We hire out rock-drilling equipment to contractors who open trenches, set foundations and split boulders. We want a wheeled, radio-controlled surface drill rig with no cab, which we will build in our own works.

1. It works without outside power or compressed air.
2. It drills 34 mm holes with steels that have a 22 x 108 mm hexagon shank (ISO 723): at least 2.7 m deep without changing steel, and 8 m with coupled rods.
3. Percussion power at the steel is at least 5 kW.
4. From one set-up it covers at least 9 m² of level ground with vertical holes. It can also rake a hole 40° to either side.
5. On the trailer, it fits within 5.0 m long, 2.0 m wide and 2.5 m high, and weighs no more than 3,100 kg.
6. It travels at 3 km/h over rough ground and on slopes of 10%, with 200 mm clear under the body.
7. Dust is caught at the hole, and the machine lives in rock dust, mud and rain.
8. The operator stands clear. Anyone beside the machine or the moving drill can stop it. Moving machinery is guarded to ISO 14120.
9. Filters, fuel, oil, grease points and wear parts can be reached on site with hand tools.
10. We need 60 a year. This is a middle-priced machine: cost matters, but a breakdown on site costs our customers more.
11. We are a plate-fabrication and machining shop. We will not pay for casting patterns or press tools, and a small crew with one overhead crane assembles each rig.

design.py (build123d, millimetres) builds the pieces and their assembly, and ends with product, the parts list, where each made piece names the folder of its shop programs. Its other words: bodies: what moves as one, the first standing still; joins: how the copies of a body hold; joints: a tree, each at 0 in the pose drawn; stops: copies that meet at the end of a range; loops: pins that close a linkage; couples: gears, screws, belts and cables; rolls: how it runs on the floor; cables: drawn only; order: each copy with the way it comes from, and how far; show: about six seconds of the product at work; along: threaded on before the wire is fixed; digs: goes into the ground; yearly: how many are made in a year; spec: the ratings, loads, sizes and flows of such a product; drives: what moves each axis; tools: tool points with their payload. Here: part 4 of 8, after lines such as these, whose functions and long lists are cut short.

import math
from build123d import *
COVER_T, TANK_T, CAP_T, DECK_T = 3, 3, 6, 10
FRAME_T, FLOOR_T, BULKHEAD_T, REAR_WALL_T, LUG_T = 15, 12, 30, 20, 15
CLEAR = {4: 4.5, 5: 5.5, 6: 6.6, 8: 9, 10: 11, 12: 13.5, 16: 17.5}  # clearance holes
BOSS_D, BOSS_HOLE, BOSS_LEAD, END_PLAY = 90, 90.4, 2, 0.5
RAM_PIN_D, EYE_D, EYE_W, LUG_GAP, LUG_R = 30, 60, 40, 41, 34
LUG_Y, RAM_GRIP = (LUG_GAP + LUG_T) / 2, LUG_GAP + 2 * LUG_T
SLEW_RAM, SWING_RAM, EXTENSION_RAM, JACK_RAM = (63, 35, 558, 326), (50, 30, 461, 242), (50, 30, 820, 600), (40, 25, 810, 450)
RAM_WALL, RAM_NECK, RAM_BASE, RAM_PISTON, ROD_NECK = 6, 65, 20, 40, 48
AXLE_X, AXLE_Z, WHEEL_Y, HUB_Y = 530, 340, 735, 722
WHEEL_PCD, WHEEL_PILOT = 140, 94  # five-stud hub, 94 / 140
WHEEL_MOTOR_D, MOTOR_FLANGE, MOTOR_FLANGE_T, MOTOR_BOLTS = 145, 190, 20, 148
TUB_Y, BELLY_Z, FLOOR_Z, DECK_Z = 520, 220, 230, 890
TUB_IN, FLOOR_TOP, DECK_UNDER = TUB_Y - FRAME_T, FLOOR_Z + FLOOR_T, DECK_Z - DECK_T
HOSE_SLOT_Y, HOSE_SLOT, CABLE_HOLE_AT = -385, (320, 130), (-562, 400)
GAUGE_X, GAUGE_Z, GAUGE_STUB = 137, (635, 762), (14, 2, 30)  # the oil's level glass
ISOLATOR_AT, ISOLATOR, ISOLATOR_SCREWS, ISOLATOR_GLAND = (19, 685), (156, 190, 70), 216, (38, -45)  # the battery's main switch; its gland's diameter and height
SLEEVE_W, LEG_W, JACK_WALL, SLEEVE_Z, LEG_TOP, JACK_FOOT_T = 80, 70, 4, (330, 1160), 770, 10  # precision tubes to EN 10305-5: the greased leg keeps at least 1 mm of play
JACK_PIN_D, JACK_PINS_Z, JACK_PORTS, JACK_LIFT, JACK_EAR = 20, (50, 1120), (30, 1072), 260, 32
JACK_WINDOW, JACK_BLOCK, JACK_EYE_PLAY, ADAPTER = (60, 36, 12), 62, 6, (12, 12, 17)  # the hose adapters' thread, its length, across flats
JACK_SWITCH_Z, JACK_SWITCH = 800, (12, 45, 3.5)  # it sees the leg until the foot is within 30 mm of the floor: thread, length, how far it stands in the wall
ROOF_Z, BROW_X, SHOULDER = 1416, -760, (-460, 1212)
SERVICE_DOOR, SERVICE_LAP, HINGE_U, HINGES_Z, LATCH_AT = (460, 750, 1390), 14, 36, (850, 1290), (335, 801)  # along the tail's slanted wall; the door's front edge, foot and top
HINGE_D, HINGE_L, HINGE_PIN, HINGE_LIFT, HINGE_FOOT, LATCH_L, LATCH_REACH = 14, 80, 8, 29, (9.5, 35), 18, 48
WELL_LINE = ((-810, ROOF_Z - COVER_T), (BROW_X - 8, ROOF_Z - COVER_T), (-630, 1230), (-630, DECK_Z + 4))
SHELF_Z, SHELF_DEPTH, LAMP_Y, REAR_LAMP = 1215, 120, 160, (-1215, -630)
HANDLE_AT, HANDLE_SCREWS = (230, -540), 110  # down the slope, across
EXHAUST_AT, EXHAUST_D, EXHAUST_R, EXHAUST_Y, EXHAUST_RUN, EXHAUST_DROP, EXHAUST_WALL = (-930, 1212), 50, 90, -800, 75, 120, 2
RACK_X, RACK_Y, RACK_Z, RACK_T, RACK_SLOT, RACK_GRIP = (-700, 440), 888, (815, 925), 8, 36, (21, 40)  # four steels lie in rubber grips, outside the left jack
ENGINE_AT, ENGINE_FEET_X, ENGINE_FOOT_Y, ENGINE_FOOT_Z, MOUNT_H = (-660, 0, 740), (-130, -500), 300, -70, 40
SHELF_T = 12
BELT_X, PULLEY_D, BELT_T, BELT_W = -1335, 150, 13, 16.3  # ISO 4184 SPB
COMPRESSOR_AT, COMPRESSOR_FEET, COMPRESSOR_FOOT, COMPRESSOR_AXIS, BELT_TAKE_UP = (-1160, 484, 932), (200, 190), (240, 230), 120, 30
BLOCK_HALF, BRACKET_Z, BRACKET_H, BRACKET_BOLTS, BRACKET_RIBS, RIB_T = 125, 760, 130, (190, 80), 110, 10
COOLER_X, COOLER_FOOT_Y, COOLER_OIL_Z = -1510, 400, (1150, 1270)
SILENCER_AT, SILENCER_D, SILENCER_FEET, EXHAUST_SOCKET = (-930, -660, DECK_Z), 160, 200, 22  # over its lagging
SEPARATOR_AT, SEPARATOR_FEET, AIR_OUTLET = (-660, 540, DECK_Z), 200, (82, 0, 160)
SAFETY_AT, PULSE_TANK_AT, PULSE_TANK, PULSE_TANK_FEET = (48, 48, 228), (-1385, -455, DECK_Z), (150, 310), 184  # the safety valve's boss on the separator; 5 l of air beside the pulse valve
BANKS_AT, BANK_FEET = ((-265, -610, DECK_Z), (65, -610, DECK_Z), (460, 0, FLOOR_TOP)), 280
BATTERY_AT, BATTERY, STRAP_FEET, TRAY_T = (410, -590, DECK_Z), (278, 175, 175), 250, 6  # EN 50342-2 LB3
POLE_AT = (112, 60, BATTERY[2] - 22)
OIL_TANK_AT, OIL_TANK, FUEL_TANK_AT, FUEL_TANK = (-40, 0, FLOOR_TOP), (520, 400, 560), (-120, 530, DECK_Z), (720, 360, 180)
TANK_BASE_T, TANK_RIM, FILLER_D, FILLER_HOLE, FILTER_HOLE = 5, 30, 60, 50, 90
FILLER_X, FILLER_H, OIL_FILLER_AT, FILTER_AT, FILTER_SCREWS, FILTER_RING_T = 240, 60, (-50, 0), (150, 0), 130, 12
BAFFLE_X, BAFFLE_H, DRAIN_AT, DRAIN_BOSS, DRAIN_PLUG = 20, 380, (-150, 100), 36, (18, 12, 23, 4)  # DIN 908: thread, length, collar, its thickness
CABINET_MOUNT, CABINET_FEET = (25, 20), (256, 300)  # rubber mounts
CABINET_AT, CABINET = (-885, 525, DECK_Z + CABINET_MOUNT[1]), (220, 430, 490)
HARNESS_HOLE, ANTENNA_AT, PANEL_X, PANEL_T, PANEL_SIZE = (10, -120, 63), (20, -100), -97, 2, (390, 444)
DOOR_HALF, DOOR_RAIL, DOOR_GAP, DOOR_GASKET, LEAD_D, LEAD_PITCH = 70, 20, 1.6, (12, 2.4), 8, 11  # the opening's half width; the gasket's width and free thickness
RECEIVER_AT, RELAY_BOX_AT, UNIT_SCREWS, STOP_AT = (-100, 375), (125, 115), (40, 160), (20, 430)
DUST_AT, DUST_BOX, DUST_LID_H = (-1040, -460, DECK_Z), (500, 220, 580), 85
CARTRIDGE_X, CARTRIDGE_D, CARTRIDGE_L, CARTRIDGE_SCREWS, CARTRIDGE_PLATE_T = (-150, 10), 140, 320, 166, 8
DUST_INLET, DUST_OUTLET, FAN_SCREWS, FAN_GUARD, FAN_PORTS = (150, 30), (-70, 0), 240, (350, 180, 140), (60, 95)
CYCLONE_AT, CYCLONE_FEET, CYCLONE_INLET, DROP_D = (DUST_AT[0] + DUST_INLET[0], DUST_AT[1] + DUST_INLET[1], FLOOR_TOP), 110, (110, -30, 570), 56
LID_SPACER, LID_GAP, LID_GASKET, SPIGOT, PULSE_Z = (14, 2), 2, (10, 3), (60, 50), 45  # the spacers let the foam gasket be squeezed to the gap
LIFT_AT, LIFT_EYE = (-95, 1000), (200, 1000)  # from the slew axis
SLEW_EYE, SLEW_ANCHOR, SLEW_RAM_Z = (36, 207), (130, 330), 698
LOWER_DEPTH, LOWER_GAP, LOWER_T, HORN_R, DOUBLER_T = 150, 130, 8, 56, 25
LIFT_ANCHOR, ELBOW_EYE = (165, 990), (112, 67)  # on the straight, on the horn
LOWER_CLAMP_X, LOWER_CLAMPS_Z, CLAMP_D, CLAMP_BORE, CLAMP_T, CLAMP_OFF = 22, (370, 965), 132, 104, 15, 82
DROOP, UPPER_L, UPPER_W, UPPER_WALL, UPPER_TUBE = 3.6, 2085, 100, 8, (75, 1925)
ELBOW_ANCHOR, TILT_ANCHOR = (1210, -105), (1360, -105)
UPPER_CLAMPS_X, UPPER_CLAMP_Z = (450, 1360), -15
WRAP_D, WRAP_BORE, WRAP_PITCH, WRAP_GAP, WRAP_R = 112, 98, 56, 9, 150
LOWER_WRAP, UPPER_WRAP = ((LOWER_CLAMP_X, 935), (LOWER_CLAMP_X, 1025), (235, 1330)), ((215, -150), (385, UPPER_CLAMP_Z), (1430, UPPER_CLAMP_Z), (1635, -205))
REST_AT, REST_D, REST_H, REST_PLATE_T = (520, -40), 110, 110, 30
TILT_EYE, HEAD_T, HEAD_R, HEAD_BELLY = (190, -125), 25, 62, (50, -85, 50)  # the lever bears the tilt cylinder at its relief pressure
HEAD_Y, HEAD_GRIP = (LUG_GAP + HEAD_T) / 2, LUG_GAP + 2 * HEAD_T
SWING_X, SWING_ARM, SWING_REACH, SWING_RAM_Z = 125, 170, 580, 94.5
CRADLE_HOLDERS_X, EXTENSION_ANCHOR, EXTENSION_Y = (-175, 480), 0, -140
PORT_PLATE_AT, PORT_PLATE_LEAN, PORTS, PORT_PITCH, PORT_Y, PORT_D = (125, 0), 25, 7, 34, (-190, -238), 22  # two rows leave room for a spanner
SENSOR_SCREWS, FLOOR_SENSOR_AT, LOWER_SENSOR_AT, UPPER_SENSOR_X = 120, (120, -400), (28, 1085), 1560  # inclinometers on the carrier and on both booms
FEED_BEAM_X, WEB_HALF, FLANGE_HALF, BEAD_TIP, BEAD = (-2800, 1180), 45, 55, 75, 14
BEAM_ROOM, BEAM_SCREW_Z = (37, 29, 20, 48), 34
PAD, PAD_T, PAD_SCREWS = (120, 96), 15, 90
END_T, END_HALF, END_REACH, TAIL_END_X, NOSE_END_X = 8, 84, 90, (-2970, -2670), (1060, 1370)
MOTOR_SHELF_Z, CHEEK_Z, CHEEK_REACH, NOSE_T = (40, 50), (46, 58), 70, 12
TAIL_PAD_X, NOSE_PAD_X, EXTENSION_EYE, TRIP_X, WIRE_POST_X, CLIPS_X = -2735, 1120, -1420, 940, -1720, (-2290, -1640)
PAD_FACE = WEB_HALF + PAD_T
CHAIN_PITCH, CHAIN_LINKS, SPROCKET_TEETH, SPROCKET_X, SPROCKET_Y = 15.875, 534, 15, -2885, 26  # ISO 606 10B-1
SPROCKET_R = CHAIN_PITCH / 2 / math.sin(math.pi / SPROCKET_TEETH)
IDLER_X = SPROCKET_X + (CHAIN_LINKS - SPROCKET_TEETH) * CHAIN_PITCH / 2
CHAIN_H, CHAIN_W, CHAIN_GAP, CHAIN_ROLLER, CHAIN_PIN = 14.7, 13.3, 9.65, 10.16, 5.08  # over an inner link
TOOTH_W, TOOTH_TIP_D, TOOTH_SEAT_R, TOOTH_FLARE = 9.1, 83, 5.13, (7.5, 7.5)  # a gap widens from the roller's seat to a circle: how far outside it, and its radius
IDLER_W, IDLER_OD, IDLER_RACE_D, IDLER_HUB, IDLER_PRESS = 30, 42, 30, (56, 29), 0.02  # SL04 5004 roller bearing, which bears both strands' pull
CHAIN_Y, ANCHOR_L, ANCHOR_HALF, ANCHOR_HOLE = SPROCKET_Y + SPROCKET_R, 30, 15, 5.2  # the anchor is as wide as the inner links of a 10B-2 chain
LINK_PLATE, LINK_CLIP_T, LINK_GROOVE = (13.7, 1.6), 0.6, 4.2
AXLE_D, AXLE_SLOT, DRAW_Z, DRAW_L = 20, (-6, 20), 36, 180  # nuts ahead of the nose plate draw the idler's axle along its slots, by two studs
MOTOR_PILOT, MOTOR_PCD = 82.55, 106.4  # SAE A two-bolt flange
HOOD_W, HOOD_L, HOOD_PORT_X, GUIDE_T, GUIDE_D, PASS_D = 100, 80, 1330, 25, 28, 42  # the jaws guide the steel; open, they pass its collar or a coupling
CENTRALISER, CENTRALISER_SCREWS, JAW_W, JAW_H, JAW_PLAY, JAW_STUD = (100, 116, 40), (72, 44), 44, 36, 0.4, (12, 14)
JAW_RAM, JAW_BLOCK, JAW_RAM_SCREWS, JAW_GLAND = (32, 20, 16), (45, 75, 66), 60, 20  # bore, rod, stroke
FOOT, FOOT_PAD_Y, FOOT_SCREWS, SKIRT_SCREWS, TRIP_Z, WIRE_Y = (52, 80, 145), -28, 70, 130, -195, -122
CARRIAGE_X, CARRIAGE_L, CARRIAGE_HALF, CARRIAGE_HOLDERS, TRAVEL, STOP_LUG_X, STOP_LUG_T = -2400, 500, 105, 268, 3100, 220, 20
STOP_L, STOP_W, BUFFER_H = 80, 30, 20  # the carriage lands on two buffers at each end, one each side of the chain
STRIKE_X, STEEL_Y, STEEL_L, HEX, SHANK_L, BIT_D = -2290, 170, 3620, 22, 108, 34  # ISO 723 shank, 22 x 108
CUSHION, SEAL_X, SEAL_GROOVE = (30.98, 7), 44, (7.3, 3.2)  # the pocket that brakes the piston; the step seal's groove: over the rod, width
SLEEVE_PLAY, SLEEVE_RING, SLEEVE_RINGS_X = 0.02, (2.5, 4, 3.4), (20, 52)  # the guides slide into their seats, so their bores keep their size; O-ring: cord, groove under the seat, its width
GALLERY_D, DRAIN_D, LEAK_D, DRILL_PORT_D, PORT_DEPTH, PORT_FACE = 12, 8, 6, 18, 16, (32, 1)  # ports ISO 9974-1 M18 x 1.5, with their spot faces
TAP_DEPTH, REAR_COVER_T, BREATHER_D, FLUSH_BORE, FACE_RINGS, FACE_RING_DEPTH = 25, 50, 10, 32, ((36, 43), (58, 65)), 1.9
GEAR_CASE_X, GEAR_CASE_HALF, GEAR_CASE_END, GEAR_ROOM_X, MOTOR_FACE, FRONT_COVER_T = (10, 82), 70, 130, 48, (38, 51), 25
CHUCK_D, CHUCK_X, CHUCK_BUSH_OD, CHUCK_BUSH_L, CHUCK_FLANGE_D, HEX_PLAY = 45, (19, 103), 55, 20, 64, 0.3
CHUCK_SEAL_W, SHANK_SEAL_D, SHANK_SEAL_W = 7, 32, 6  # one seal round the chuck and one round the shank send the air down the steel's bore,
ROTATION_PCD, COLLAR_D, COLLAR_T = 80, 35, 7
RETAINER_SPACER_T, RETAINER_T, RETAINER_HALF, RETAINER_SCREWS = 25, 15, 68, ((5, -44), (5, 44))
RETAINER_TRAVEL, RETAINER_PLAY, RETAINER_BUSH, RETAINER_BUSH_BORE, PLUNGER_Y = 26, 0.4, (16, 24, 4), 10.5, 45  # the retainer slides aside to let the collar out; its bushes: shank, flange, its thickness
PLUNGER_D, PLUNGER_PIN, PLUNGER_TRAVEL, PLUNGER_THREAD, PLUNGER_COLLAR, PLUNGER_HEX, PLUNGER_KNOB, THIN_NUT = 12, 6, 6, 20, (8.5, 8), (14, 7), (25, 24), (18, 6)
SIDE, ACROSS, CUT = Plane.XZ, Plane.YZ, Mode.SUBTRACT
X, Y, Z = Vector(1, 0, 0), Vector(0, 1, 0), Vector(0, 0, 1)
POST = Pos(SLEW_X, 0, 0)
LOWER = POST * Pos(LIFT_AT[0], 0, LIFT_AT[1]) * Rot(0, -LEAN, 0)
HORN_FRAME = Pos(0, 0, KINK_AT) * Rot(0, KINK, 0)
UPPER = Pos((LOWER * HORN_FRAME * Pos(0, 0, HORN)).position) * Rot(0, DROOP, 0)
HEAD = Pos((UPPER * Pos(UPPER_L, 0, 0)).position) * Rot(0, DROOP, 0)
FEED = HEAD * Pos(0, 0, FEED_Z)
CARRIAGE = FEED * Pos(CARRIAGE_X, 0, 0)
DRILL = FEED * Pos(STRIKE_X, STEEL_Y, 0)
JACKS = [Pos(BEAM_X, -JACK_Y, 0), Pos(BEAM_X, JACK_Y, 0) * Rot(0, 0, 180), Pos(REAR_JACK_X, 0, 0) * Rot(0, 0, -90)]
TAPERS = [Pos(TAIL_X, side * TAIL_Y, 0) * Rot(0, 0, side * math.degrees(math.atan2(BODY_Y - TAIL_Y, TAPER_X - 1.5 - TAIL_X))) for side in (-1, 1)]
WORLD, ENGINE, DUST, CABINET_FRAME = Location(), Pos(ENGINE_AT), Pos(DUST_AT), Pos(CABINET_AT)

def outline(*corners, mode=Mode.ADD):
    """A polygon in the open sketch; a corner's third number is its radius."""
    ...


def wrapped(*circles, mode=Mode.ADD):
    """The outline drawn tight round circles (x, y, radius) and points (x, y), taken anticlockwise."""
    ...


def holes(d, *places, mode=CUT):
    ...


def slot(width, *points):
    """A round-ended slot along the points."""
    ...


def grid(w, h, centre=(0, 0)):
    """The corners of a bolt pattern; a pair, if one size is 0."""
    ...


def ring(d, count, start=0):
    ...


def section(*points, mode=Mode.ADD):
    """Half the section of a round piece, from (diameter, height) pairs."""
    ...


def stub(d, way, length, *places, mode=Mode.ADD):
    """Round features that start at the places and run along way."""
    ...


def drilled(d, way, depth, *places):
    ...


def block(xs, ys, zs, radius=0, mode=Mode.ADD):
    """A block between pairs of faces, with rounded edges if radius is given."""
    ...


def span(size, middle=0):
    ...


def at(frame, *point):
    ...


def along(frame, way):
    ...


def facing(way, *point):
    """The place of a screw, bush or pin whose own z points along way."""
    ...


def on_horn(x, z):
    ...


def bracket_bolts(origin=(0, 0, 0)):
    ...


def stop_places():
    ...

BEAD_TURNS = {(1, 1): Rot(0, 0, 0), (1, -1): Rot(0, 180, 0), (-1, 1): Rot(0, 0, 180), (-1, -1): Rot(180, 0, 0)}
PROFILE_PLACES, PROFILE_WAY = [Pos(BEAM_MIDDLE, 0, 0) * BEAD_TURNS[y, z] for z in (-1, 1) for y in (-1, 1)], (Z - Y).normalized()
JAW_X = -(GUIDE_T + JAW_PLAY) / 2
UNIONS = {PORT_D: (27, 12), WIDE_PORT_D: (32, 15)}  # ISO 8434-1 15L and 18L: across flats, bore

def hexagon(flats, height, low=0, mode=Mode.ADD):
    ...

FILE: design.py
def make_wheel_motor():
    with BuildPart() as motor:
        with BuildSketch():
            RectangleRounded(MOTOR_FLANGE, MOTOR_FLANGE, 20)
            holes(CLEAR[16], *grid(MOTOR_BOLTS, MOTOR_BOLTS))
        extrude(amount=MOTOR_FLANGE_T)
        with BuildSketch(SIDE):
            nose = HUB_Y - TUB_Y - 24
            section((0, -210), (120, -210), (132, -200), (132, -110), (WHEEL_MOTOR_D, -105), (WHEEL_MOTOR_D, 0), (150, MOTOR_FLANGE_T), (150, 90), (112, 120), (104, nose), (60.1, nose), (60.1, 40), (0, 40))
        revolve(axis=Axis.Z)
    return motor.part


def make_wheel_hub():
    with BuildPart() as hub:
        with BuildSketch(SIDE):
            section((0, 18), (WHEEL_PILOT - 6, 18), (WHEEL_PILOT, 15), (WHEEL_PILOT, 0), (180, 0), (180, -22), (60, -22), (60, TUB_Y + 40 - HUB_Y), (0, TUB_Y + 40 - HUB_Y))
        revolve(axis=Axis.Z)
        hexagon(50, 14, 18)
        drilled(16, -Z, 22, *ring(WHEEL_PCD, 5, 18))
    return hub.part


def ram_eye(d, width, hole, neck):
    """A cylinder's eye about y, with its neck toward +x or -x, in the open part."""
    with BuildSketch(SIDE) as eye:
        wrapped((0, 0, d / 2), *[(neck, -0.3 * d), (neck, 0.3 * d)][::1 if neck > 0 else -1])
        holes(hole, (0, 0))
    extrude(eye.sketch, amount=width / 2, both=True)


def ram_tube(bore, rod, stroke, front):
    """A cylinder's tube with its gland, in the open part."""
    stub(bore + 2 * RAM_WALL, X, front - RAM_NECK, (RAM_NECK, 0, 0))
    drilled(bore, X, RAM_PISTON + stroke, (RAM_NECK + RAM_BASE, 0, 0))
    drilled(rod + 0.1, X, front, (RAM_NECK + RAM_BASE, 0, 0))


def make_ram_barrel(ram, valve=Y):
    """A welded cylinder along x from its base pin, with the load-holding valve and the pipe to the rod's end on one side."""
    bore, rod, closed, stroke = ram
    front, side = closed - ROD_NECK - 4, bore / 2 + RAM_WALL
    with BuildPart() as barrel:
        ram_tube(bore, rod, stroke, front)
        ram_eye(EYE_D, EYE_W, RAM_PIN_D, RAM_NECK)
        with Locations(Plane((0, 0, 0), X, valve).location):
            add(Solid.make_box(70, 44, 28, Plane((RAM_NECK + 30, -22, side - 5))))
            add(Solid.make_box(24, 24, 20, Plane((RAM_NECK + RAM_BASE + RAM_PISTON + stroke - 24, -12, side - 3))))
        stub(10, X, stroke - 60, X * (RAM_NECK + 100) + valve * (side + 9))
    return barrel.part


def ram_piston(bore, rod, closed, neck):
    tail = RAM_NECK + RAM_BASE - closed
    stub(bore - 0.1, X, RAM_PISTON, (tail, 0, 0))
    stub(rod, X, -tail - neck, (tail, 0, 0))


def make_ram_rod(ram):
    with BuildPart() as rod:
        ram_piston(*ram[:3], ROD_NECK)
        ram_eye(EYE_D, EYE_W, RAM_PIN_D, -ROD_NECK)
    return rod.part


def jack_ports():
    return [(JACK_PINS_Z[1] - JACK_PORTS[1], y, JACK_BLOCK / 2) for y in span(JACK_PORTS[0])]


def make_hose_adapter():
    d, length, flats = ADAPTER
    with BuildPart() as adapter:
        hexagon(flats, 8)
        stub(d, -Z, length, (0, 0, 0))
        stub(14, Z, 20, (0, 0, 0))
        drilled(6, Z, length + 20, (0, 0, -length))
    return adapter.part


def make_jack_barrel():
    bore, rod, closed, stroke = JACK_RAM
    with BuildPart() as barrel:
        ram_tube(bore, rod, stroke, closed - 190)
        ram_eye(32, SLEEVE_W - 2 * JACK_WALL - JACK_EYE_PLAY, JACK_PIN_D, 30)
        block((30, RAM_NECK), span(JACK_BLOCK), span(JACK_BLOCK))  # pilot check valve
        drilled(ADAPTER[0], -Z, ADAPTER[1], *jack_ports())
    return barrel.part


def make_jack_rod():
    with BuildPart() as rod:
        ram_piston(*JACK_RAM[:3], 25)
        ram_eye(36, LEG_W - 2 * JACK_WALL - JACK_EYE_PLAY, JACK_PIN_D, -25)
    return rod.part


def make_engine():
    nose = BELT_X - ENGINE_AT[0] + 14
    with BuildPart() as engine:
        stub(340, -X, 90, (0, 0, 0))  # flywheel housing
        block((nose + 20, -85), span(2 * BLOCK_HALF), (-90, 270), 20)
        block((-570, -120), span(210), (-200, -80), 30)  # sump
        block((-610, -110), span(200), (260, 360), 12)  # head
        block((-595, -125), span(130), (350, 420), 25)
        block((-540, -60), (-190, -95), (275, 335), 25)  # exhaust manifold
        block((-540, -180), (95, 165), (285, 345), 25)  # inlet manifold
        block((-520, -320), (120, 200), (90, 220), 15)  # injection pump
        stub(130, X, 150, (-640, -175, 170))  # alternator
        stub(90, -X, 220, (-80, -160, 10))  # starter
        stub(80, Y, 110, (-260, 115, 20))  # oil filter
        stub(150, X, 330, (-520, 170, 410))  # air cleaner
        stub(70, -X, 160, (-600, 0, 300))  # water pump and fan
        stub(70, X, 21, (nose, 0, 0))
        with BuildSketch(ACROSS.offset(-760)):
            with Locations((0, 300)):
                with PolarLocations(105, 7):
                    RectangleRounded(170, 56, 20)
        extrude(amount=14)
        for x in ENGINE_FEET_X:
            block(span(70, x), span(2 * ENGINE_FOOT_Y + 60), (ENGINE_FOOT_Z, ENGINE_FOOT_Z + 14))
            drilled(CLEAR[12], Z, 14, *[(x, y, ENGINE_FOOT_Z) for y in span(2 * ENGINE_FOOT_Y)])
        drilled(45.1, X, 80, (nose, 0, 0))
        drilled(MOTOR_PILOT + 0.05, -X, 8, (0, 0, 0))
        drilled(10, -X, 25, *[(0, y, 0) for y in span(MOTOR_PCD)])
        drilled(12, -Y, 24, *[(x, BLOCK_HALF, z) for x, z in bracket_bolts(ENGINE_AT)])  # accessory pad
    return engine.part


def pulley(shaft):
    """A V-belt pulley on the end of its shaft, along z."""
    groove, half = PULLEY_D - 2 * BELT_T, BELT_W / 2 + 0.1
    with BuildPart() as wheel:
        with BuildSketch(SIDE):
            section((0, -12), (PULLEY_D, -12), (PULLEY_D, -half), (groove, -half), (groove, half), (PULLEY_D, half), (PULLEY_D, 12), (shaft, 12), (shaft, 94), (0, 94))
        revolve(axis=Axis.Z)
    return wheel.part


def make_crankshaft():
    return pulley(45)


def make_compressor_rotor():
    return pulley(30)


def make_v_belt():
    centres = (ENGINE_AT[1], ENGINE_AT[2]), (COMPRESSOR_AT[1], COMPRESSOR_AT[2] + COMPRESSOR_AXIS)
    with BuildPart() as belt:
        with BuildSketch(ACROSS):
            wrapped(*[(*c, PULLEY_D / 2) for c in centres])
            wrapped(*[(*c, PULLEY_D / 2 - BELT_T) for c in centres], mode=CUT)
        extrude(amount=BELT_W / 2, both=True)
    return belt.part


def foot_plate(length, width, *bolts):
    """The mounting foot of a bought unit, in the open part."""
    block(span(length), span(width), (0, 10))
    drilled(CLEAR[10], Z, 10, *bolts)


def make_compressor():
    nose = BELT_X - COMPRESSOR_AT[0] + 14
    with BuildPart() as air_end:
        foot_plate(*COMPRESSOR_FOOT, *grid(*COMPRESSOR_FEET))
        block((-110, 130), span(140), (5, 200), 35)
        stub(90, X, 60, (nose, 0, COMPRESSOR_AXIS))
        stub(60, Z, 50, (-30, 0, 195))
        stub(130, Z, 90, (-30, 0, 240))  # intake filter
        stub(22, -Y, 35, (20, -65, 60))  # temperature switch
        drilled(30.1, X, 80, (nose, 0, COMPRESSOR_AXIS))
    return air_end.part


def oval_flange(pcd, middle, end, thick, hole):
    """A two-bolt flange on z = 0, in the open part."""
    with BuildSketch() as oval:
        wrapped((-pcd / 2, 0, end), (0, 0, middle), (pcd / 2, 0, end), (0, 0, middle))
        holes(hole, *grid(pcd, 0))
    extrude(oval.sketch, amount=thick)


def make_pump_stack():
    with BuildPart() as pumps:
        oval_flange(MOTOR_PCD, 48, 13, 15, CLEAR[10])
        stub(MOTOR_PILOT, -Z, 6, (0, 0, 0))
        stub(70, Z, 320, (0, 0, 0))
        for k in range(3):
            block(span(80), span(120), (30 + 100 * k, 120 + 100 * k), 15)
    return pumps.part


def make_engine_mount():
    with BuildPart() as mount:
        stub(70, Z, MOUNT_H, (0, 0, 0))
        stub(12, -Z, SHELF_T, (0, 0, 0))
        drilled(12, -Z, 20, (0, 0, MOUNT_H))
    return mount.part


def make_cooler():
    with BuildPart() as cooler:
        foot_plate(80, 2 * COOLER_FOOT_Y + 40, *grid(0, 2 * COOLER_FOOT_Y))
        block(span(100), span(640), (-110, 440), 10)
        with BuildSketch(ACROSS.offset(-50)):
            with Locations(*[(0, z) for z in range(-50, 400, 30)]):
                Rectangle(560, 16)
        extrude(amount=6, mode=CUT)
        with BuildSketch(ACROSS.offset(50)):  # fan ring
            holes(420, (0, 150), mode=Mode.ADD)
            holes(410, (0, 150))
        extrude(amount=50)
        block(span(60), (320, 350), (COOLER_OIL_Z[0] - DECK_Z - 25, COOLER_OIL_Z[1] - DECK_Z + 25), 5)  # the compressor oil's thermostat
    return cooler.part


def make_silencer():
    outlet = EXHAUST_AT[1] - DECK_Z
    with BuildPart() as silencer:
        foot_plate(SILENCER_FEET + 40, 80, *grid(SILENCER_FEET, 0))
        block(span(60), span(60), (0, 60))
        stub(SILENCER_D, Z, 210, (0, 0, 50))
        block(span(90), (28, 78), (240, outlet + 40), 12)
        stub(EXHAUST_D + 4, Y, 30 + EXHAUST_SOCKET, (0, -EXHAUST_SOCKET, outlet))
        drilled(EXHAUST_D, Y, 2 * EXHAUST_SOCKET, (0, -EXHAUST_SOCKET, outlet))
        drilled(EXHAUST_D - 4, Y, 60, (0, 0, outlet))
    return silencer.part


def make_exhaust_clamp():
    with BuildPart() as clamp:
        stub(EXHAUST_D + 8, Y, 50, (0, -25, 0))
        block((-42, -24), span(44), span(24), 3)
        drilled(EXHAUST_D + 4, Y, 25, (0, 0, 0))
        drilled(EXHAUST_D, -Y, 25, (0, 0, 0))
    return clamp.part


def make_o_ring(cord, groove, face):
    with BuildPart() as seal:
        Torus((groove + face) / 4, cord / 2)
    return seal.part


def make_sleeve_ring(seat):
    return make_o_ring(SLEEVE_RING[0], seat - SLEEVE_RING[1], seat)


def make_rod_seal(rod):
    """A PTFE ring with its step toward -z, and the O-ring that presses it on, before they are fitted."""
    half, back, cord = SEAL_GROOVE[1] / 2 - 0.15, rod + 3, 2.62
    with BuildPart() as seal:
        with BuildSketch(SIDE):
            section((rod + 0.6, half), (back, half), (back, -half), (rod + 0.8, -half), (rod + 0.8, -half / 2), (rod - 0.3, -half / 2))
            holes(cord, ((back + cord) / 2 - 0.1, 0), mode=Mode.ADD)
        revolve(axis=Axis.Z)
    return seal.part


def make_chuck_seal():
    """A lip seal with its open side toward -z."""
    with BuildPart() as seal:
        with BuildSketch(SIDE):
            section((CHUCK_BUSH_OD, 0), (CHUCK_BUSH_OD, CHUCK_SEAL_W), (CHUCK_D + 1, CHUCK_SEAL_W), (CHUCK_D - 1, 1.5), (CHUCK_D + 2, 0.5), (CHUCK_D + 4, CHUCK_SEAL_W - 2),
                    (CHUCK_BUSH_OD - 3, CHUCK_SEAL_W - 2), (CHUCK_BUSH_OD - 3, 0))
        revolve(axis=Axis.Z)
    return seal.part


def make_shank_seal():
    with BuildPart() as seal:
        stub(SHANK_SEAL_D + 0.1, Z, SHANK_SEAL_W, (0, 0, 0))
        hexagon(HEX - 1.2, SHANK_SEAL_W, mode=CUT)
    return seal.part


def make_breather():
    with BuildPart() as breather:
        hexagon(13, 4)
        stub(BREATHER_D, -Z, 7, (0, 0, 0))
        stub(10, Z, 8, (0, 0, 0))
    return breather.part


def make_plunger_body():
    with BuildPart() as body:
        hexagon(*PLUNGER_HEX)
        stub(PLUNGER_D, -Z, PLUNGER_THREAD, (0, 0, 0))
        drilled(PLUNGER_PIN + 0.06, Z, PLUNGER_THREAD + PLUNGER_HEX[1], (0, 0, -PLUNGER_THREAD))
        drilled(PLUNGER_COLLAR[0] + 0.06, Z, PLUNGER_COLLAR[1] + PLUNGER_TRAVEL, (0, 0, -PLUNGER_THREAD))
    return body.part


def make_plunger_pin():
    tip, low, (knob, height) = -PLUNGER_THREAD - PLUNGER_TRAVEL, PLUNGER_HEX[1], PLUNGER_KNOB
    with BuildPart() as pin:
        with BuildSketch(SIDE):
            section((0, tip), (PLUNGER_PIN - 1, tip), (PLUNGER_PIN, tip + 0.5), (PLUNGER_PIN, low), (15, low), (15, low + 9, 5), (knob, low + 14, 3), (knob, low + height, 6), (0, low + height))
        revolve(axis=Axis.Z)
        stub(PLUNGER_COLLAR[0], Z, PLUNGER_COLLAR[1], (0, 0, -PLUNGER_THREAD))
    return pin.part


def make_jaw_barrel():
    """A block cylinder on its front face, z = 0."""
    (bore, rod, stroke), (thick, width, length) = JAW_RAM, JAW_BLOCK
    with BuildPart() as barrel:
        block(span(thick), span(width), (0, length))
        drilled(rod + 0.1, Z, JAW_GLAND, (0, 0, 0))
        drilled(bore, Z, JAW_GLAND + stroke, (0, 0, JAW_GLAND))
        drilled(CLEAR[8], Z, length, *grid(0, JAW_RAM_SCREWS))
    return barrel.part


def make_jaw_rod():
    (bore, rod, _), reach = JAW_RAM, CENTRALISER[1] / 2 - JAW_H
    with BuildPart() as piston:
        stub(bore - 0.1, Z, JAW_GLAND, (0, 0, JAW_GLAND))
        stub(rod, -Z, JAW_GLAND + reach, (0, 0, JAW_GLAND))
        stub(JAW_STUD[0], -Z, JAW_STUD[1], (0, 0, -reach))
    return piston.part


def link_plate(t):
    """The outline of a chain's outer plate, in the open part."""
    with BuildSketch() as plate:
        SlotCenterToCenter(CHAIN_PITCH, LINK_PLATE[0])
    extrude(plate.sketch, amount=t)


def make_chain_pin():
    """The connecting link's plate with its two pins, which are grooved for the clip."""
    groove, ends = 2 * ANCHOR_HALF + LINK_PLATE[1], grid(CHAIN_PITCH, 0)
    with BuildPart() as link:
        link_plate(LINK_PLATE[1])
        stub(CHAIN_PIN, -Z, groove, *ends)
        stub(LINK_GROOVE, -Z, groove + LINK_CLIP_T, *ends)
        stub(CHAIN_PIN, -Z, 1.2, *[(x, y, -groove - LINK_CLIP_T) for x, y in ends])
    return link.part


def make_link_plate():
    with BuildPart() as plate:
        link_plate(-LINK_PLATE[1])
        drilled(CHAIN_PIN + 0.02, -Z, LINK_PLATE[1], *grid(CHAIN_PITCH, 0))
    return plate.part


def make_link_clip():
    with BuildPart() as clip:
        link_plate(-LINK_CLIP_T)
        with BuildSketch():
            wrapped((-CHAIN_PITCH / 2, 0, LINK_GROOVE / 2), (2 * CHAIN_PITCH, 0, LINK_GROOVE / 2))
        extrude(amount=-LINK_CLIP_T, mode=CUT)
    return clip.part


def frame_gasket(length, width, strip, thick):
    with BuildPart() as gasket:
        with BuildSketch():
            RectangleRounded(length, width, 7)
            RectangleRounded(length - 2 * strip, width - 2 * strip, 2, mode=CUT)
        extrude(amount=thick)
    return gasket.part


def make_lid_gasket():
    return frame_gasket(*DUST_BOX[:2], *LID_GASKET)


def make_door_gasket():
    return frame_gasket(2 * (DOOR_HALF + DOOR_GASKET[0] + 2), CABINET[2] - 2 * (DOOR_RAIL - DOOR_GASKET[0] - 2), *DOOR_GASKET)


def make_oil_separator():
    with BuildPart() as vessel:
        foot_plate(80, SEPARATOR_FEET + 40, *grid(0, SEPARATOR_FEET))
        with BuildSketch(SIDE):
            section((0, 0), (150, 0), (150, 220, 25), (90, 220), (90, 300, 15), (0, 300))
        revolve(axis=Axis.Z)
        stub(36, -X, 20, AIR_OUTLET)
        drilled(PORT_D, -X, 20, AIR_OUTLET)
        stub(32, -Z, 40, SAFETY_AT)
        drilled(PORT_D, -Z, 16, SAFETY_AT)
    return vessel.part


def make_safety_valve():
    with BuildPart() as valve:
        hexagon(27, 12)
        stub(PORT_D, -Z, 12, (0, 0, 0))
        stub(24, Z, 56, (0, 0, 0))
        stub(16, Z, 14, (0, 0, 56))  # easing knob
        drilled(8, Y, 24, (0, -12, 22))  # blow-off ports
    return valve.part


def make_pulse_tank():
    d, top = PULSE_TANK
    with BuildPart() as vessel:
        foot_plate(60, PULSE_TANK_FEET + 32, *grid(0, PULSE_TANK_FEET))
        with BuildSketch(SIDE):
            section((0, 0), (56, 0), (56, 15), (d, 15, 25), (d, top, 25), (36, top), (36, top + 12), (0, top + 12))
        revolve(axis=Axis.Z)
    return vessel.part


def make_drill_lubricator():
    with BuildPart() as oiler:
        block((0, 64), span(60), span(50), 5)
        stub(PORT_D, -X, 16, (0, 0, 0))
        stub(58, -Z, 125, (32, 0, 0))  # bowl
        block((14, 50), span(36), (20, 70), 3)  # the flushing valve's coil
    return oiler.part


def make_pulse_valve():
    """It stands on the wall at z = 0, and its blow pipe lies over the cartridges."""
    with BuildPart() as valve:
        stub(58, Z, 34, (0, 0, 0))
        block(span(30), span(30), (30, 66), 3)
        stub(PORT_D, -Z, 18, (0, 0, 0))
        stub(18, -Z, DUST_BOX[0] / 2 + CARTRIDGE_X[1] + 15, (0, 0, 0))
    return valve.part


def make_cyclone():
    top, (reach, off, height) = DECK_UNDER - FLOOR_TOP - 2, CYCLONE_INLET
    with BuildPart() as cyclone:
        oval_flange(CYCLONE_FEET, 45, 14, 10, CLEAR[10])
        for wall, mode in ((2, Mode.ADD), (0, CUT)):
            with BuildSketch(SIDE):
                section((0, 0), *[(d + 2 * wall, z) for d, z in ((DROP_D, 0), (DROP_D, 400), (136, 500), (136, top - 3 + wall))], (0, top - 3 + wall))
            revolve(axis=Axis.Z, mode=mode)
            stub(60 + 2 * wall, X, reach, (0, off, height), mode=mode)
        stub(SPIGOT[0] + 8, -Z, 90, (0, 0, top))  # vortex finder, with a rubber sleeve for the spigot
        drilled(SPIGOT[0], -Z, 100, (0, 0, top))
    return cyclone.part


def make_grommet(hole, bore, t):
    """A rubber grommet in a wall that lies from z = 0 down to -t."""
    with BuildPart() as grommet:
        with BuildSketch(SIDE):
            section((bore, 2), (hole + 5, 2), (hole + 5, 0), (hole, 0), (hole, -t), (hole + 3, -t), (hole, -t - 2), (bore, -t - 2))
        revolve(axis=Axis.Z)
    return grommet.part


def make_edge_trim():
    (length, width), r = HOSE_SLOT, 20
    with BuildPart() as trim:
        for low, height, over in ((-DECK_T - 2, 2, 3), (-DECK_T, DECK_T, 0), (0, 2, 3)):
            with BuildSketch(Plane.XY.offset(low)):
                RectangleRounded(length + 2 * over, width + 2 * over, r + over)
                RectangleRounded(length - 4, width - 4, r - 2, mode=CUT)
            extrude(amount=height)
    return trim.part


def lead_places():
    return [*ring(4 * LEAD_PITCH, 12), *ring(2 * LEAD_PITCH, 6), (0, 0)]


def make_cable_entry():
    hole, t = HARNESS_HOLE[2], TANK_T
    with BuildPart() as plate:
        with BuildSketch(SIDE):
            section((0, 4), (hole + 5, 4), (hole + 5, 0), (hole, 0), (hole, -t), (hole + 3, -t), (hole, -t - 3), (0, -t - 3))
        revolve(axis=Axis.Z)
        drilled(LEAD_D, -Z, t + 7, *[(x, y, 4) for x, y in lead_places()])
    return plate.part


def bank_sections():
    return [40 * k - 100 for k in range(6)]


def make_valve_bank():
    with BuildPart() as bank:
        foot_plate(BANK_FEET + 30, 90, *grid(BANK_FEET, 0))
        block(span(250), span(96), (0, 96))
        for x in bank_sections():
            block(span(37, x), span(110), (6, 100))
            stub(34, Y, 230, (x, -115, 50))  # the spool's two coils
            stub(24, Z, 10, *[(x, y, 100) for y in (-25, 25)])
    return bank.part


def make_battery():
    with BuildPart() as battery:
        block(span(BATTERY[0]), span(BATTERY[1]), (0, BATTERY[2]), 4)
        for way in (-1, 1):
            block(span(60, way * POLE_AT[0]), span(60, POLE_AT[1]), (POLE_AT[2], BATTERY[2]), mode=CUT)
            stub(18, Z, 18, (way * POLE_AT[0], *POLE_AT[1:]))
    return battery.part


def make_terminal_fuse():
    with BuildPart() as terminal:
        block(span(40), (-20, 45), (0, 24), 3)
        for x in span(20):
            block(span(18, x), (14, 36), (20, 36))
        drilled(18, Z, 19, (0, 0, 0))
    return terminal.part


def make_return_filter():
    with BuildPart() as housing:
        oval_flange(FILTER_SCREWS, 58, 12, 5, CLEAR[6])
        stub(FILTER_HOLE + 14, Z, 60, (0, 0, 0))
        stub(FILTER_HOLE - 2, -Z, 300, (0, 0, 0))
    return housing.part


def make_filler_cap():
    with BuildPart() as cap:
        with BuildSketch(SIDE):
            section((0, 0), (FILLER_D, 0), (FILLER_D, -18), (78, -18), (78, 14, 6), (0, 14))
        revolve(axis=Axis.Z)
    return cap.part


def make_filter_cartridge():
    with BuildPart() as cartridge:
        oval_flange(CARTRIDGE_SCREWS, 78, 12, 3, CLEAR[6])
        stub(CARTRIDGE_D, -Z, CARTRIDGE_L, (0, 0, 0))
        drilled(90, -Z, CARTRIDGE_L - 10, (0, 0, 3))
    return cartridge.part


def make_dust_fan():
    with BuildPart() as fan:
        oval_flange(FAN_SCREWS, 70, 14, 3, CLEAR[6])
        stub(210, Z, 62, (0, 0, 0))
        block((-10, 150), (42, 104), (8, 58))  # outlet
        stub(60, Z, 62, (0, 0, 62))
        block((-45, 90), (20, FAN_PORTS[0]), span(48, FAN_PORTS[1]), 3)  # flow regulator, with the two ports and the case drain
    return fan.part


def make_work_lamp():
    with BuildPart() as lamp:
        block(span(64), span(90), (12, 88), 8)
        block(span(30), span(50), (0, 14))
        stub(8, -Z, 18, (0, 0, 0))
        block((30, 32), span(72), (21, 79), mode=CUT)
    return lamp.part


def make_head_lamp():
    with BuildPart() as lamp:
        with BuildSketch(SIDE):
            wrapped((0, 0, 12), (-60, -230, 14))
            holes(CLEAR[8], (0, 0))
        extrude(amount=5)
        stub(96, Y, 70, (-60, -30, -275))
        fillet(lamp.edges().filter_by(GeomType.CIRCLE).sort_by(Axis.Y)[0], 22)
    return lamp.part


def make_hood_handle():
    with BuildPart() as handle:
        block(span(HANDLE_SCREWS + 30), span(44), (0, 3))
        block(span(84), span(30), (2, 34), 8)
        stub(20, Y, 64, (30, -32, 30))
        drilled(CLEAR[6], Z, 3, *grid(HANDLE_SCREWS, 0))
    return handle.part


def hinge_barrel(way):
    """One half of a weld-on hinge, from z = 0, in the open part."""
    with BuildSketch(SIDE) as half:
        section((0, 0), (HINGE_D, 0), (HINGE_D, way * HINGE_L / 2, 5), (0, way * HINGE_L / 2))
    revolve(half.sketch, axis=Axis.Z)


def make_hinge_pin():
    with BuildPart() as half:
        hinge_barrel(-1)
        block(span(HINGE_FOOT[0]), (-HINGE_D / 2, 0), (-HINGE_FOOT[1], 0))
        stub(HINGE_PIN, Z, HINGE_LIFT, (0, 0, 0))
    return half.part


def make_hinge_socket():
    with BuildPart() as half:
        hinge_barrel(1)
        block((0, HINGE_FOOT[0]), span(HINGE_D - 2 * COVER_T), (0, HINGE_FOOT[1]))
        drilled(HINGE_PIN + 0.2, Z, HINGE_LIFT + 2, (0, 0, 0))
    return half.part


def make_latch_housing():
    with BuildPart() as housing:
        stub(28, Z, 4, (0, 0, 0))
        stub(PORT_D, -Z, LATCH_L, (0, 0, 0))
        drilled(10.1, Z, LATCH_L + 4, (0, 0, -LATCH_L))
    return housing.part


def make_latch_handle():
    """The doors guard the belt and the fan, so only a key opens them (ISO 14120)."""
    with BuildPart() as handle:
        stub(10, -Z, LATCH_L + 4, (0, 0, 4))
        block(span(7), span(7), (-LATCH_L - 4, -LATCH_L))
        stub(20, Z, 14, (0, 0, 4))
        block(span(60), span(14), (14, 28), 5)
        stub(18, Z, 12, (0, 0, 18))  # lock barrel
        block(span(9), span(2), (20, 30), mode=CUT)
    return handle.part


def make_latch_cam():
    """It is cranked, to bear on the back of the wall that the door lies on."""
    back, face = -LATCH_L, -2 * COVER_T
    with BuildPart() as cam:
        with BuildSketch(SIDE):
            outline((-9, back), (18, back), (26, face), (LATCH_REACH, face), (LATCH_REACH, face - 4), (28, face - 4), (20, back - 4), (-9, back - 4))
        extrude(amount=9, both=True)
        block(span(7), span(7), (back - 4, back), mode=CUT)
    return cam.part


def make_star_knob():
    with BuildPart() as knob:
        with BuildSketch(Plane.XY.offset(10)) as star:
            Circle(16)
            holes(9.6, *ring(36, 7))
            fillet(star.vertices(), 1.9)
        extrude(amount=11)
        stub(12, Z, 10, (0, 0, 0))
        stub(6, -Z, 12, (0, 0, 0))
    return knob.part


def make_rack_grip():
    (slot_w, length), height = RACK_GRIP, RACK_Z[1] - RACK_Z[0]
    with BuildPart() as grip:
        with BuildSketch(ACROSS):
            Rectangle(RACK_SLOT, height, align=(Align.CENTER, Align.MIN))
            slot(slot_w, (0, RACK_SLOT / 2), (0, height + slot_w))
        extrude(amount=length / 2, both=True)
    return grip.part


def make_level_gauge():
    """It lies on the wall at z = 0, which its two hollow studs pass."""
    centres = GAUGE_Z[1] - GAUGE_Z[0]
    with BuildPart() as gauge:
        with BuildSketch():
            SlotCenterToCenter(centres, 30, rotation=90)
        extrude(amount=22)
        block(span(14), span(centres - 36), (19, 22), mode=CUT)
        stub(12, -Z, FRAME_T + 15, *grid(0, centres))
        drilled(6, -Z, FRAME_T + 15, *grid(0, centres))
    return gauge.part


def make_battery_isolator():
    width, height, depth = ISOLATOR
    with BuildPart() as box:
        block(span(40), span(ISOLATOR_SCREWS + 24), (0, 3))
        with BuildSketch():
            RectangleRounded(width, height, 8)
        extrude(amount=depth)
        stub(56, Z, 8, (0, 20, depth))
        block(span(14), span(64, 20), (depth + 4, depth + 28), 4)  # handle
        stub(ISOLATOR_GLAND[0], -Z, FRAME_T + 8, (0, ISOLATOR_GLAND[1], 0))
        drilled(CLEAR[8], Z, 3, *grid(0, ISOLATOR_SCREWS))
    return box.part


def make_drain_plug():
    d, length, collar, collar_t = DRAIN_PLUG
    with BuildPart() as plug:
        stub(collar, Z, collar_t, (0, 0, 0))
        stub(d, -Z, length, (0, 0, 0))
        hexagon(8, 7.5, collar_t - 7.5, CUT)
    return plug.part


def make_cabinet_mount():
    d, height = CABINET_MOUNT
    with BuildPart() as mount:
        stub(d, Z, height, (0, 0, 0))
        stub(8, -Z, DECK_T, (0, 0, 0))
        drilled(8, -Z, 10, (0, 0, height))
    return mount.part


def make_antenna():
    with BuildPart() as antenna:
        with BuildSketch(SIDE):
            section((0, -14), (PORT_D, -14), (PORT_D, 0), (36, 0), (30, 22), (12, 30), (8, 170, 3), (0, 170))
        revolve(axis=Axis.Z)
    return antenna.part


def panel_unit(depth):
    with BuildPart() as unit:
        block(span(60), span(UNIT_SCREWS[1] + 16), (0, 2))
        block(span(120), span(UNIT_SCREWS[1] - 24), (0, depth), 1.5)
        drilled(CLEAR[4], Z, 2, *grid(*UNIT_SCREWS))
    return unit.part


def make_radio_receiver():
    return panel_unit(60)

def make_relay_box():
    return panel_unit(50)


def make_stop_button():
    with BuildPart() as button:
        with BuildSketch(SIDE):
            section((0, 39), (40, 39, 9), (40, 20), (18, 20), (18, 11), (29.5, 11), (29.5, 0), (22, 0), (22, -13), (20, -13), (20, -47), (0, -47))
        revolve(axis=Axis.Z)
    return button.part


def make_panel_nut(d=PORT_D):
    with BuildPart() as nut:
        hexagon(UNIONS[d][0], 6)
        drilled(d, Z, 6, (0, 0, 0))
    return nut.part


def make_bulkhead_union(d):
    flats, bore = UNIONS[d]
    with BuildPart() as union:
        hexagon(flats, 10)
        stub(d, Z, 64, (0, 0, -36))
        drilled(bore, Z, 64, (0, 0, -36))
    return union.part


def wrap_line(corners):
    with BuildLine() as line:
        FilletPolyline(*[(x, 0, z) for x, z in corners], radius=WRAP_R)
    return line.wire()


def spiral_wrap(corners, clamps):
    line = wrap_line(corners)
    marks = [line.param_at_point((x, 0, z)) * line.length for x, z in clamps]
    ends = [0, *[end for mark in marks for end in span(CLAMP_T + 1, mark)], line.length]
    runs = [(WRAP_BORE, CLAMP_BORE - 1, line)]
    for start, end in zip(ends[::2], ends[1::2]):
        turns = max(round((end - start) / WRAP_PITCH), 1)
        pitch = (end - start + WRAP_GAP) / turns
        runs += [(WRAP_BORE + 2, WRAP_D, line.trim((start + k * pitch) / line.length, min((start + (k + 1) * pitch - WRAP_GAP) / line.length, 1))) for k in range(turns)]
    with BuildPart() as guard:
        for inner, outer, path in runs:
            with BuildSketch(Plane(path @ 0, x_dir=Y, z_dir=path % 0)):
                Circle(outer / 2)
                Circle(inner / 2, mode=CUT)
            sweep(path=path)
    return guard.part


def make_lower_wrap():
    return spiral_wrap(LOWER_WRAP, [(LOWER_CLAMP_X, LOWER_CLAMPS_Z[1])])


def make_upper_wrap():
    return spiral_wrap(UPPER_WRAP, [(x, UPPER_CLAMP_Z) for x in UPPER_CLAMPS_X])


def make_hose_clip():
    with BuildPart() as clip:
        with BuildSketch(ACROSS):
            holes(56, (-28, 46), mode=Mode.ADD)
            outline((0, -14), (0, 46), (-3, 46), (-3, -14))
            holes(50, (-28, 46))
        extrude(amount=11, both=True)
        drilled(CLEAR[10], -Y, 3, (0, 0, 0))
    return clip.part


def buffer(d, height, stud_d, stud_l):
    with BuildPart() as rubber:
        stub(d, Z, height, (0, 0, 0))
        fillet(rubber.edges().sort_by(Axis.Z)[-1], d / 12)
        stub(stud_d, -Z, stud_l, (0, 0, 0))
    return rubber.part


def make_feed_rest():
    return buffer(REST_D, REST_H, 16, 20)


def make_end_buffer():
    return buffer(STOP_W, BUFFER_H, 8, 10)


def make_pressure_regulator():
    with BuildPart() as valve:
        block(span(64), span(84), (0, 45), 3)
        stub(26, X, 110, (-55, 0, 23))
        drilled(CLEAR[8], Z, 45, *grid(0, 60))
    return valve.part


def make_angle_sensor():
    with BuildPart() as sensor:
        block(span(140), span(40), (0, 3))
        block(span(96), span(64), (0, 44), 5)
        drilled(CLEAR[6], Z, 3, *grid(SENSOR_SCREWS, 0))
    return sensor.part


def make_jack_switch():
    d, length, sunk = JACK_SWITCH
    with BuildPart() as switch:
        stub(d, Z, length, (0, 0, -sunk))
    return switch.part


def make_switch_nut():
    with BuildPart() as nut:
        hexagon(17, 4)
        drilled(JACK_SWITCH[0], Z, 4, (0, 0, 0))
    return nut.part


def make_trip_switch():
    face = -PAD_FACE - END_T
    with BuildPart() as switch:
        block(span(PAD_SCREWS + 24), (face - 4, face), (-20, 58))
        block((-55, 85), (WIRE_Y - 25, face), span(52), 6)
        stub(24, -X, 45, (-50, WIRE_Y, 0))
        stub(34, Z, 26, (66, WIRE_Y - 5, -50))  # reset knob
        drilled(CLEAR[6], -Y, 4, *[(x, face, 45) for x in span(PAD_SCREWS)])
    return switch.part


def make_foot_pad():
    thick, width, height = FOOT
    with BuildPart() as pad:
        block((0, thick), span(width), span(height), 6)
        drilled(CLEAR[10], X, thick, *[(0, 0, z) for z in span(FOOT_SCREWS)])
        drilled(22, X, thick, *[(18, 0, z) for z in span(FOOT_SCREWS)])
    return pad.part


def make_dust_skirt():
    with BuildPart() as skirt:
        oval_flange(SKIRT_SCREWS, 54, 12, 4, CLEAR[8])
        stub(100, Z, FOOT[0] - 2, (0, 0, 0))
        drilled(84, Z, FOOT[0], (0, 0, 0))
    return skirt.part


def make_feed_motor():
    with BuildPart() as motor:
        oval_flange(MOTOR_PCD, 50, 14, 14, CLEAR[12])
        with BuildSketch(SIDE):
            section((25.1, -END_T), (MOTOR_PILOT, -END_T), (MOTOR_PILOT, 0), (78, 14), (78, 50), (92, 54), (92, 150), (80, 158), (0, 158), (0, 60), (25.1, 60))
        revolve(axis=Axis.Z)
        block(span(70), (-58, -30), (60, 130), 4)
        drilled(25.1, Z, 60, (0, 0, 0))
    return motor.part


def keyed_shaft(d, inside, length, key_w, key_top, key_l):
    """A motor's shaft along -z from the mounting face, with its DIN 6885 key."""
    with BuildPart() as shaft:
        stub(d, -Z, inside + length, (0, 0, inside))
        block((0, key_top), span(key_w), (2 - length, 2 - length + key_l))
    return shaft.part


def make_feed_shaft():
    return keyed_shaft(25, 60, 55, 8, 15.5, 32)


def make_rotation_motor():
    with BuildPart() as motor:
        oval_flange(ROTATION_PCD, 32, 11, 10, CLEAR[8])
        stub(60, Z, 112, (0, 0, 0))
        stub(31.9, -Z, 8, (0, 0, 0))
        drilled(20.1, Z, 48, (0, 0, -8))
    return motor.part


def make_rotation_shaft():
    with BuildPart() as shaft:
        add(keyed_shaft(16, 40, 38, 5, 10, 20))
        stub(20, -Z, 40 + GEAR_ROOM_X + END_PLAY - MOTOR_FACE[0], (0, 0, 40))
    return shaft.part


def sprocket_teeth():
    """A 10B sprocket's toothed disc, in the open part."""
    with BuildSketch() as disc:
        Circle(TOOTH_TIP_D / 2)
        for seat, flare in zip(ring(2 * SPROCKET_R, SPROCKET_TEETH), ring(2 * (SPROCKET_R + TOOTH_FLARE[0]), SPROCKET_TEETH)):
            wrapped((*seat, TOOTH_SEAT_R), (*flare, TOOTH_FLARE[1]), mode=CUT)
    extrude(disc.sketch, amount=TOOTH_W / 2, both=True)


def make_feed_sprocket():
    with BuildPart() as sprocket:
        sprocket_teeth()
        stub(54, Z, 25.5, (0, 0, 0))
        drilled(25, Z, 40, (0, 0, -10))
        block((0, 15.8), span(8), (-10, 30), mode=CUT)
        drilled(6, Y, 30, (0, 0, 17))
    return sprocket.part


def make_set_screw():
    with BuildPart() as screw:
        stub(6, -Z, 12, (0, 0, 0))
        hexagon(3, 3, -3, CUT)
    return screw.part


def make_idler_bearing():
    with BuildPart() as race:
        Cylinder(IDLER_OD / 2, IDLER_HUB[1])
        chamfer(race.edges().filter_by(GeomType.CIRCLE), 0.5)
        Cylinder(IDLER_RACE_D / 2 + 0.05, IDLER_HUB[1], mode=CUT)
    return race.part


def make_idler_hub():
    with BuildPart() as hub:
        stub(IDLER_RACE_D, Z, IDLER_W, (0, 0, -IDLER_W / 2))
        drilled(AXLE_D, Z, IDLER_W, (0, 0, -IDLER_W / 2))
    return hub.part


def make_feed_chain():
    centres = (SPROCKET_X, SPROCKET_Y), (IDLER_X, SPROCKET_Y)
    with BuildPart() as chain:
        for inside, width, mode in ((-CHAIN_H / 2, CHAIN_W, Mode.ADD), (3.5, CHAIN_GAP, CUT)):
            with BuildSketch():
                wrapped(*[(*c, SPROCKET_R + (CHAIN_H / 2 if mode == Mode.ADD else inside)) for c in centres])
                wrapped(*[(*c, SPROCKET_R - CHAIN_H / 2) for c in centres], mode=CUT)
            extrude(amount=width / 2, both=True, mode=mode)
        block((CARRIAGE_X - ANCHOR_L, CARRIAGE_X + TRAVEL + ANCHOR_L), span(ANCHOR_HOLE, CHAIN_Y), span(CHAIN_W), mode=CUT)
    return chain.part


def make_accumulator():
    with BuildPart() as bottle:
        hexagon(27, 12)
        with BuildSketch(SIDE):
            section((0, -12), (DRILL_PORT_D, -12), (DRILL_PORT_D, 12), (60, 12, 12), (60, 90, 15), (20, 90), (20, 100), (0, 100))
        revolve(axis=Axis.Z)
    return bottle.part


def make_drill_steel():
    with BuildPart() as steel:
        hexagon(HEX, STEEL_L - 40)
        stub(COLLAR_D, Z, COLLAR_T, (0, 0, SHANK_L))
        with BuildSketch(SIDE):
            section((0, STEEL_L - 70), (HEX, STEEL_L - 70), (BIT_D, STEEL_L - 10), (BIT_D, STEEL_L), (0, STEEL_L))
        revolve(axis=Axis.Z)
        with BuildSketch(SIDE):  # the chisel's edge
            for way in (-1, 1):
                outline((0, STEEL_L + 0.5), (way * 20, STEEL_L - 13), (way * 20, STEEL_L + 0.5))
        extrude(amount=BIT_D, both=True, mode=CUT)
        drilled(6, Z, STEEL_L, (0, 0, 0))
    return steel.part


# Where things lie

ELBOW_POINT = on_horn(*ELBOW_EYE)
RAMS = {  # base pin, rod's pin, the pins' axis
    "Slew": (Vector(*SLEW_ANCHOR, SLEW_RAM_Z), at(POST, *SLEW_EYE, SLEW_RAM_Z), Z),
    "Lift": (at(LOWER, LIFT_ANCHOR[0], 0, LIFT_ANCHOR[1]), at(POST, LIFT_EYE[0], 0, LIFT_EYE[1]), -Y),
    "Elbow": (at(UPPER, ELBOW_ANCHOR[0], 0, ELBOW_ANCHOR[1]), at(LOWER, ELBOW_POINT[0], 0, ELBOW_POINT[1]), -Y),
    "Tilt": (at(UPPER, TILT_ANCHOR[0], 0, TILT_ANCHOR[1]), at(HEAD, TILT_EYE[0], 0, TILT_EYE[1]), -Y),
    "Swing": (at(HEAD, SWING_X - SWING_REACH, SWING_ARM, SWING_RAM_Z), at(HEAD, SWING_X, SWING_ARM, SWING_RAM_Z), along(HEAD, -Z)),
    "Extension": (at(FEED, EXTENSION_ANCHOR, EXTENSION_Y, 0), at(FEED, EXTENSION_EYE, EXTENSION_Y, 0), along(FEED, -Z))}
RAM_PINS = {  # the side of the pins' heads, and the way from each pin to its keeper screw
    "Slew": (Z, Y, -Y), "Lift": (-Y, along(LOWER, -X), -X), "Elbow": (-Y, along(UPPER, Z), along(LOWER * HORN_FRAME, -X)),
    "Tilt": (Y, along(UPPER, Z), along(HEAD, -X)), "Swing": (along(HEAD, Z), -Y, -Y), "Extension": (along(FEED, -Z), Y, Y)}
EYE_PINS = [f"Cylinder pin-{k}" for k in range(1, 2 * len(RAMS))]
EYE_PINS.insert(2 * list(RAMS).index("Tilt") + 1, "Lever pin-1")  # the tilt rod's pin is longer, for the head's thicker sides
EYE_GRIPS = [HEAD_GRIP if name == "Lever pin-1" else RAM_GRIP for name in EYE_PINS]
PORT_PLATE = FEED * Pos(PORT_PLATE_AT[0], 0, PORT_PLATE_AT[1]) * Rot(0, PORT_PLATE_LEAN, 0)
PANEL = CABINET_FRAME * Pos(0, 0, TANK_T)
DUST_TOP = DUST * Pos(0, 0, DUST_BOX[2])
DUST_LID, DOOR_Y = DUST_TOP * Pos(0, 0, LID_GAP), CABINET[1] / 2 + DOOR_GAP + COVER_T
FILTER_SEAT, PULSE_VALVE = Pos(OIL_TANK_AT) * Pos(*FILTER_AT, TANK_BASE_T + OIL_TANK[2] + FILTER_RING_T), DUST_LID * facing(-X, 6 - (DUST_BOX[0] + TANK_T) / 2, 0, PULSE_Z)
LOWER_HOSE_Y, UPPER_HOSE_Y = -LOWER_GAP / 2 - LOWER_T - CLAMP_OFF, -UPPER_W / 2 - CLAMP_OFF
WRAPS = LOWER * Pos(0, LOWER_HOSE_Y, 0), UPPER * Pos(0, UPPER_HOSE_Y, 0)
HOLDERS = [*[FEED * Pos(x, 0, 0) * BEAD_TURNS[-1, z] for x in CRADLE_HOLDERS_X for z in (-1, 1)],
           *[CARRIAGE * Pos(x, 0, 0) * BEAD_TURNS[1, z] for x in span(CARRIAGE_HOLDERS) for z in (-1, 1)]]
PROFILES = [FEED * place for place in PROFILE_PLACES]
STOPS = [FEED * Pos(x, WEB_HALF, z) * Rot(0, turn, 0) for x, turn in zip(stop_places(), (0, 180)) for z in span(2 * BEAM_SCREW_Z)]
ENGINE_FEET = [(ENGINE_AT[0] + x, y) for x in ENGINE_FEET_X for y in span(2 * ENGINE_FOOT_Y)]
LAMPS = [*[Pos(WELL_LINE[-1][0] + SHELF_DEPTH - 40, y, SHELF_Z) for y in span(2 * LAMP_Y)], Pos(*REAR_LAMP, ROOF_Z) * Rot(0, 0, 200)]
GUIDE = FEED * Pos(NOSE_END_X[1] - HOOD_L - NOSE_T, STEEL_Y, 0)
JAWS = [GUIDE * Pos(JAW_X, 0, 0) * Rot(turn, 0, 0) for turn in (0, 180)]
JAW_RAMS = [jaw * Pos(0, 0, CENTRALISER[1] / 2) for jaw in JAWS]
COVER_FACE = GEAR_CASE_X[1] + FRONT_COVER_T
RETAINER_X = COVER_FACE + RETAINER_SPACER_T
PLUNGER = DRILL * facing(X, RETAINER_X + RETAINER_T + THIN_NUT[1], PLUNGER_Y, 0)
SIDES = (-1, 1)
SENSORS = [Pos(*FLOOR_SENSOR_AT, FLOOR_TOP), LOWER * Plane((-LOWER_DEPTH / 2, *LOWER_SENSOR_AT), Z, -X).location, UPPER * facing(Y, UPPER_SENSOR_X, UPPER_W / 2, 0)]
JACK_SWITCHES = [jack * facing(Y, 0, SLEEVE_W / 2, JACK_SWITCH_Z) for jack in JACKS]
HINGES = [wall * Pos(HINGE_U, side * HINGE_D / 2, z) for side, wall in zip(SIDES, TAPERS) for z in HINGES_Z]
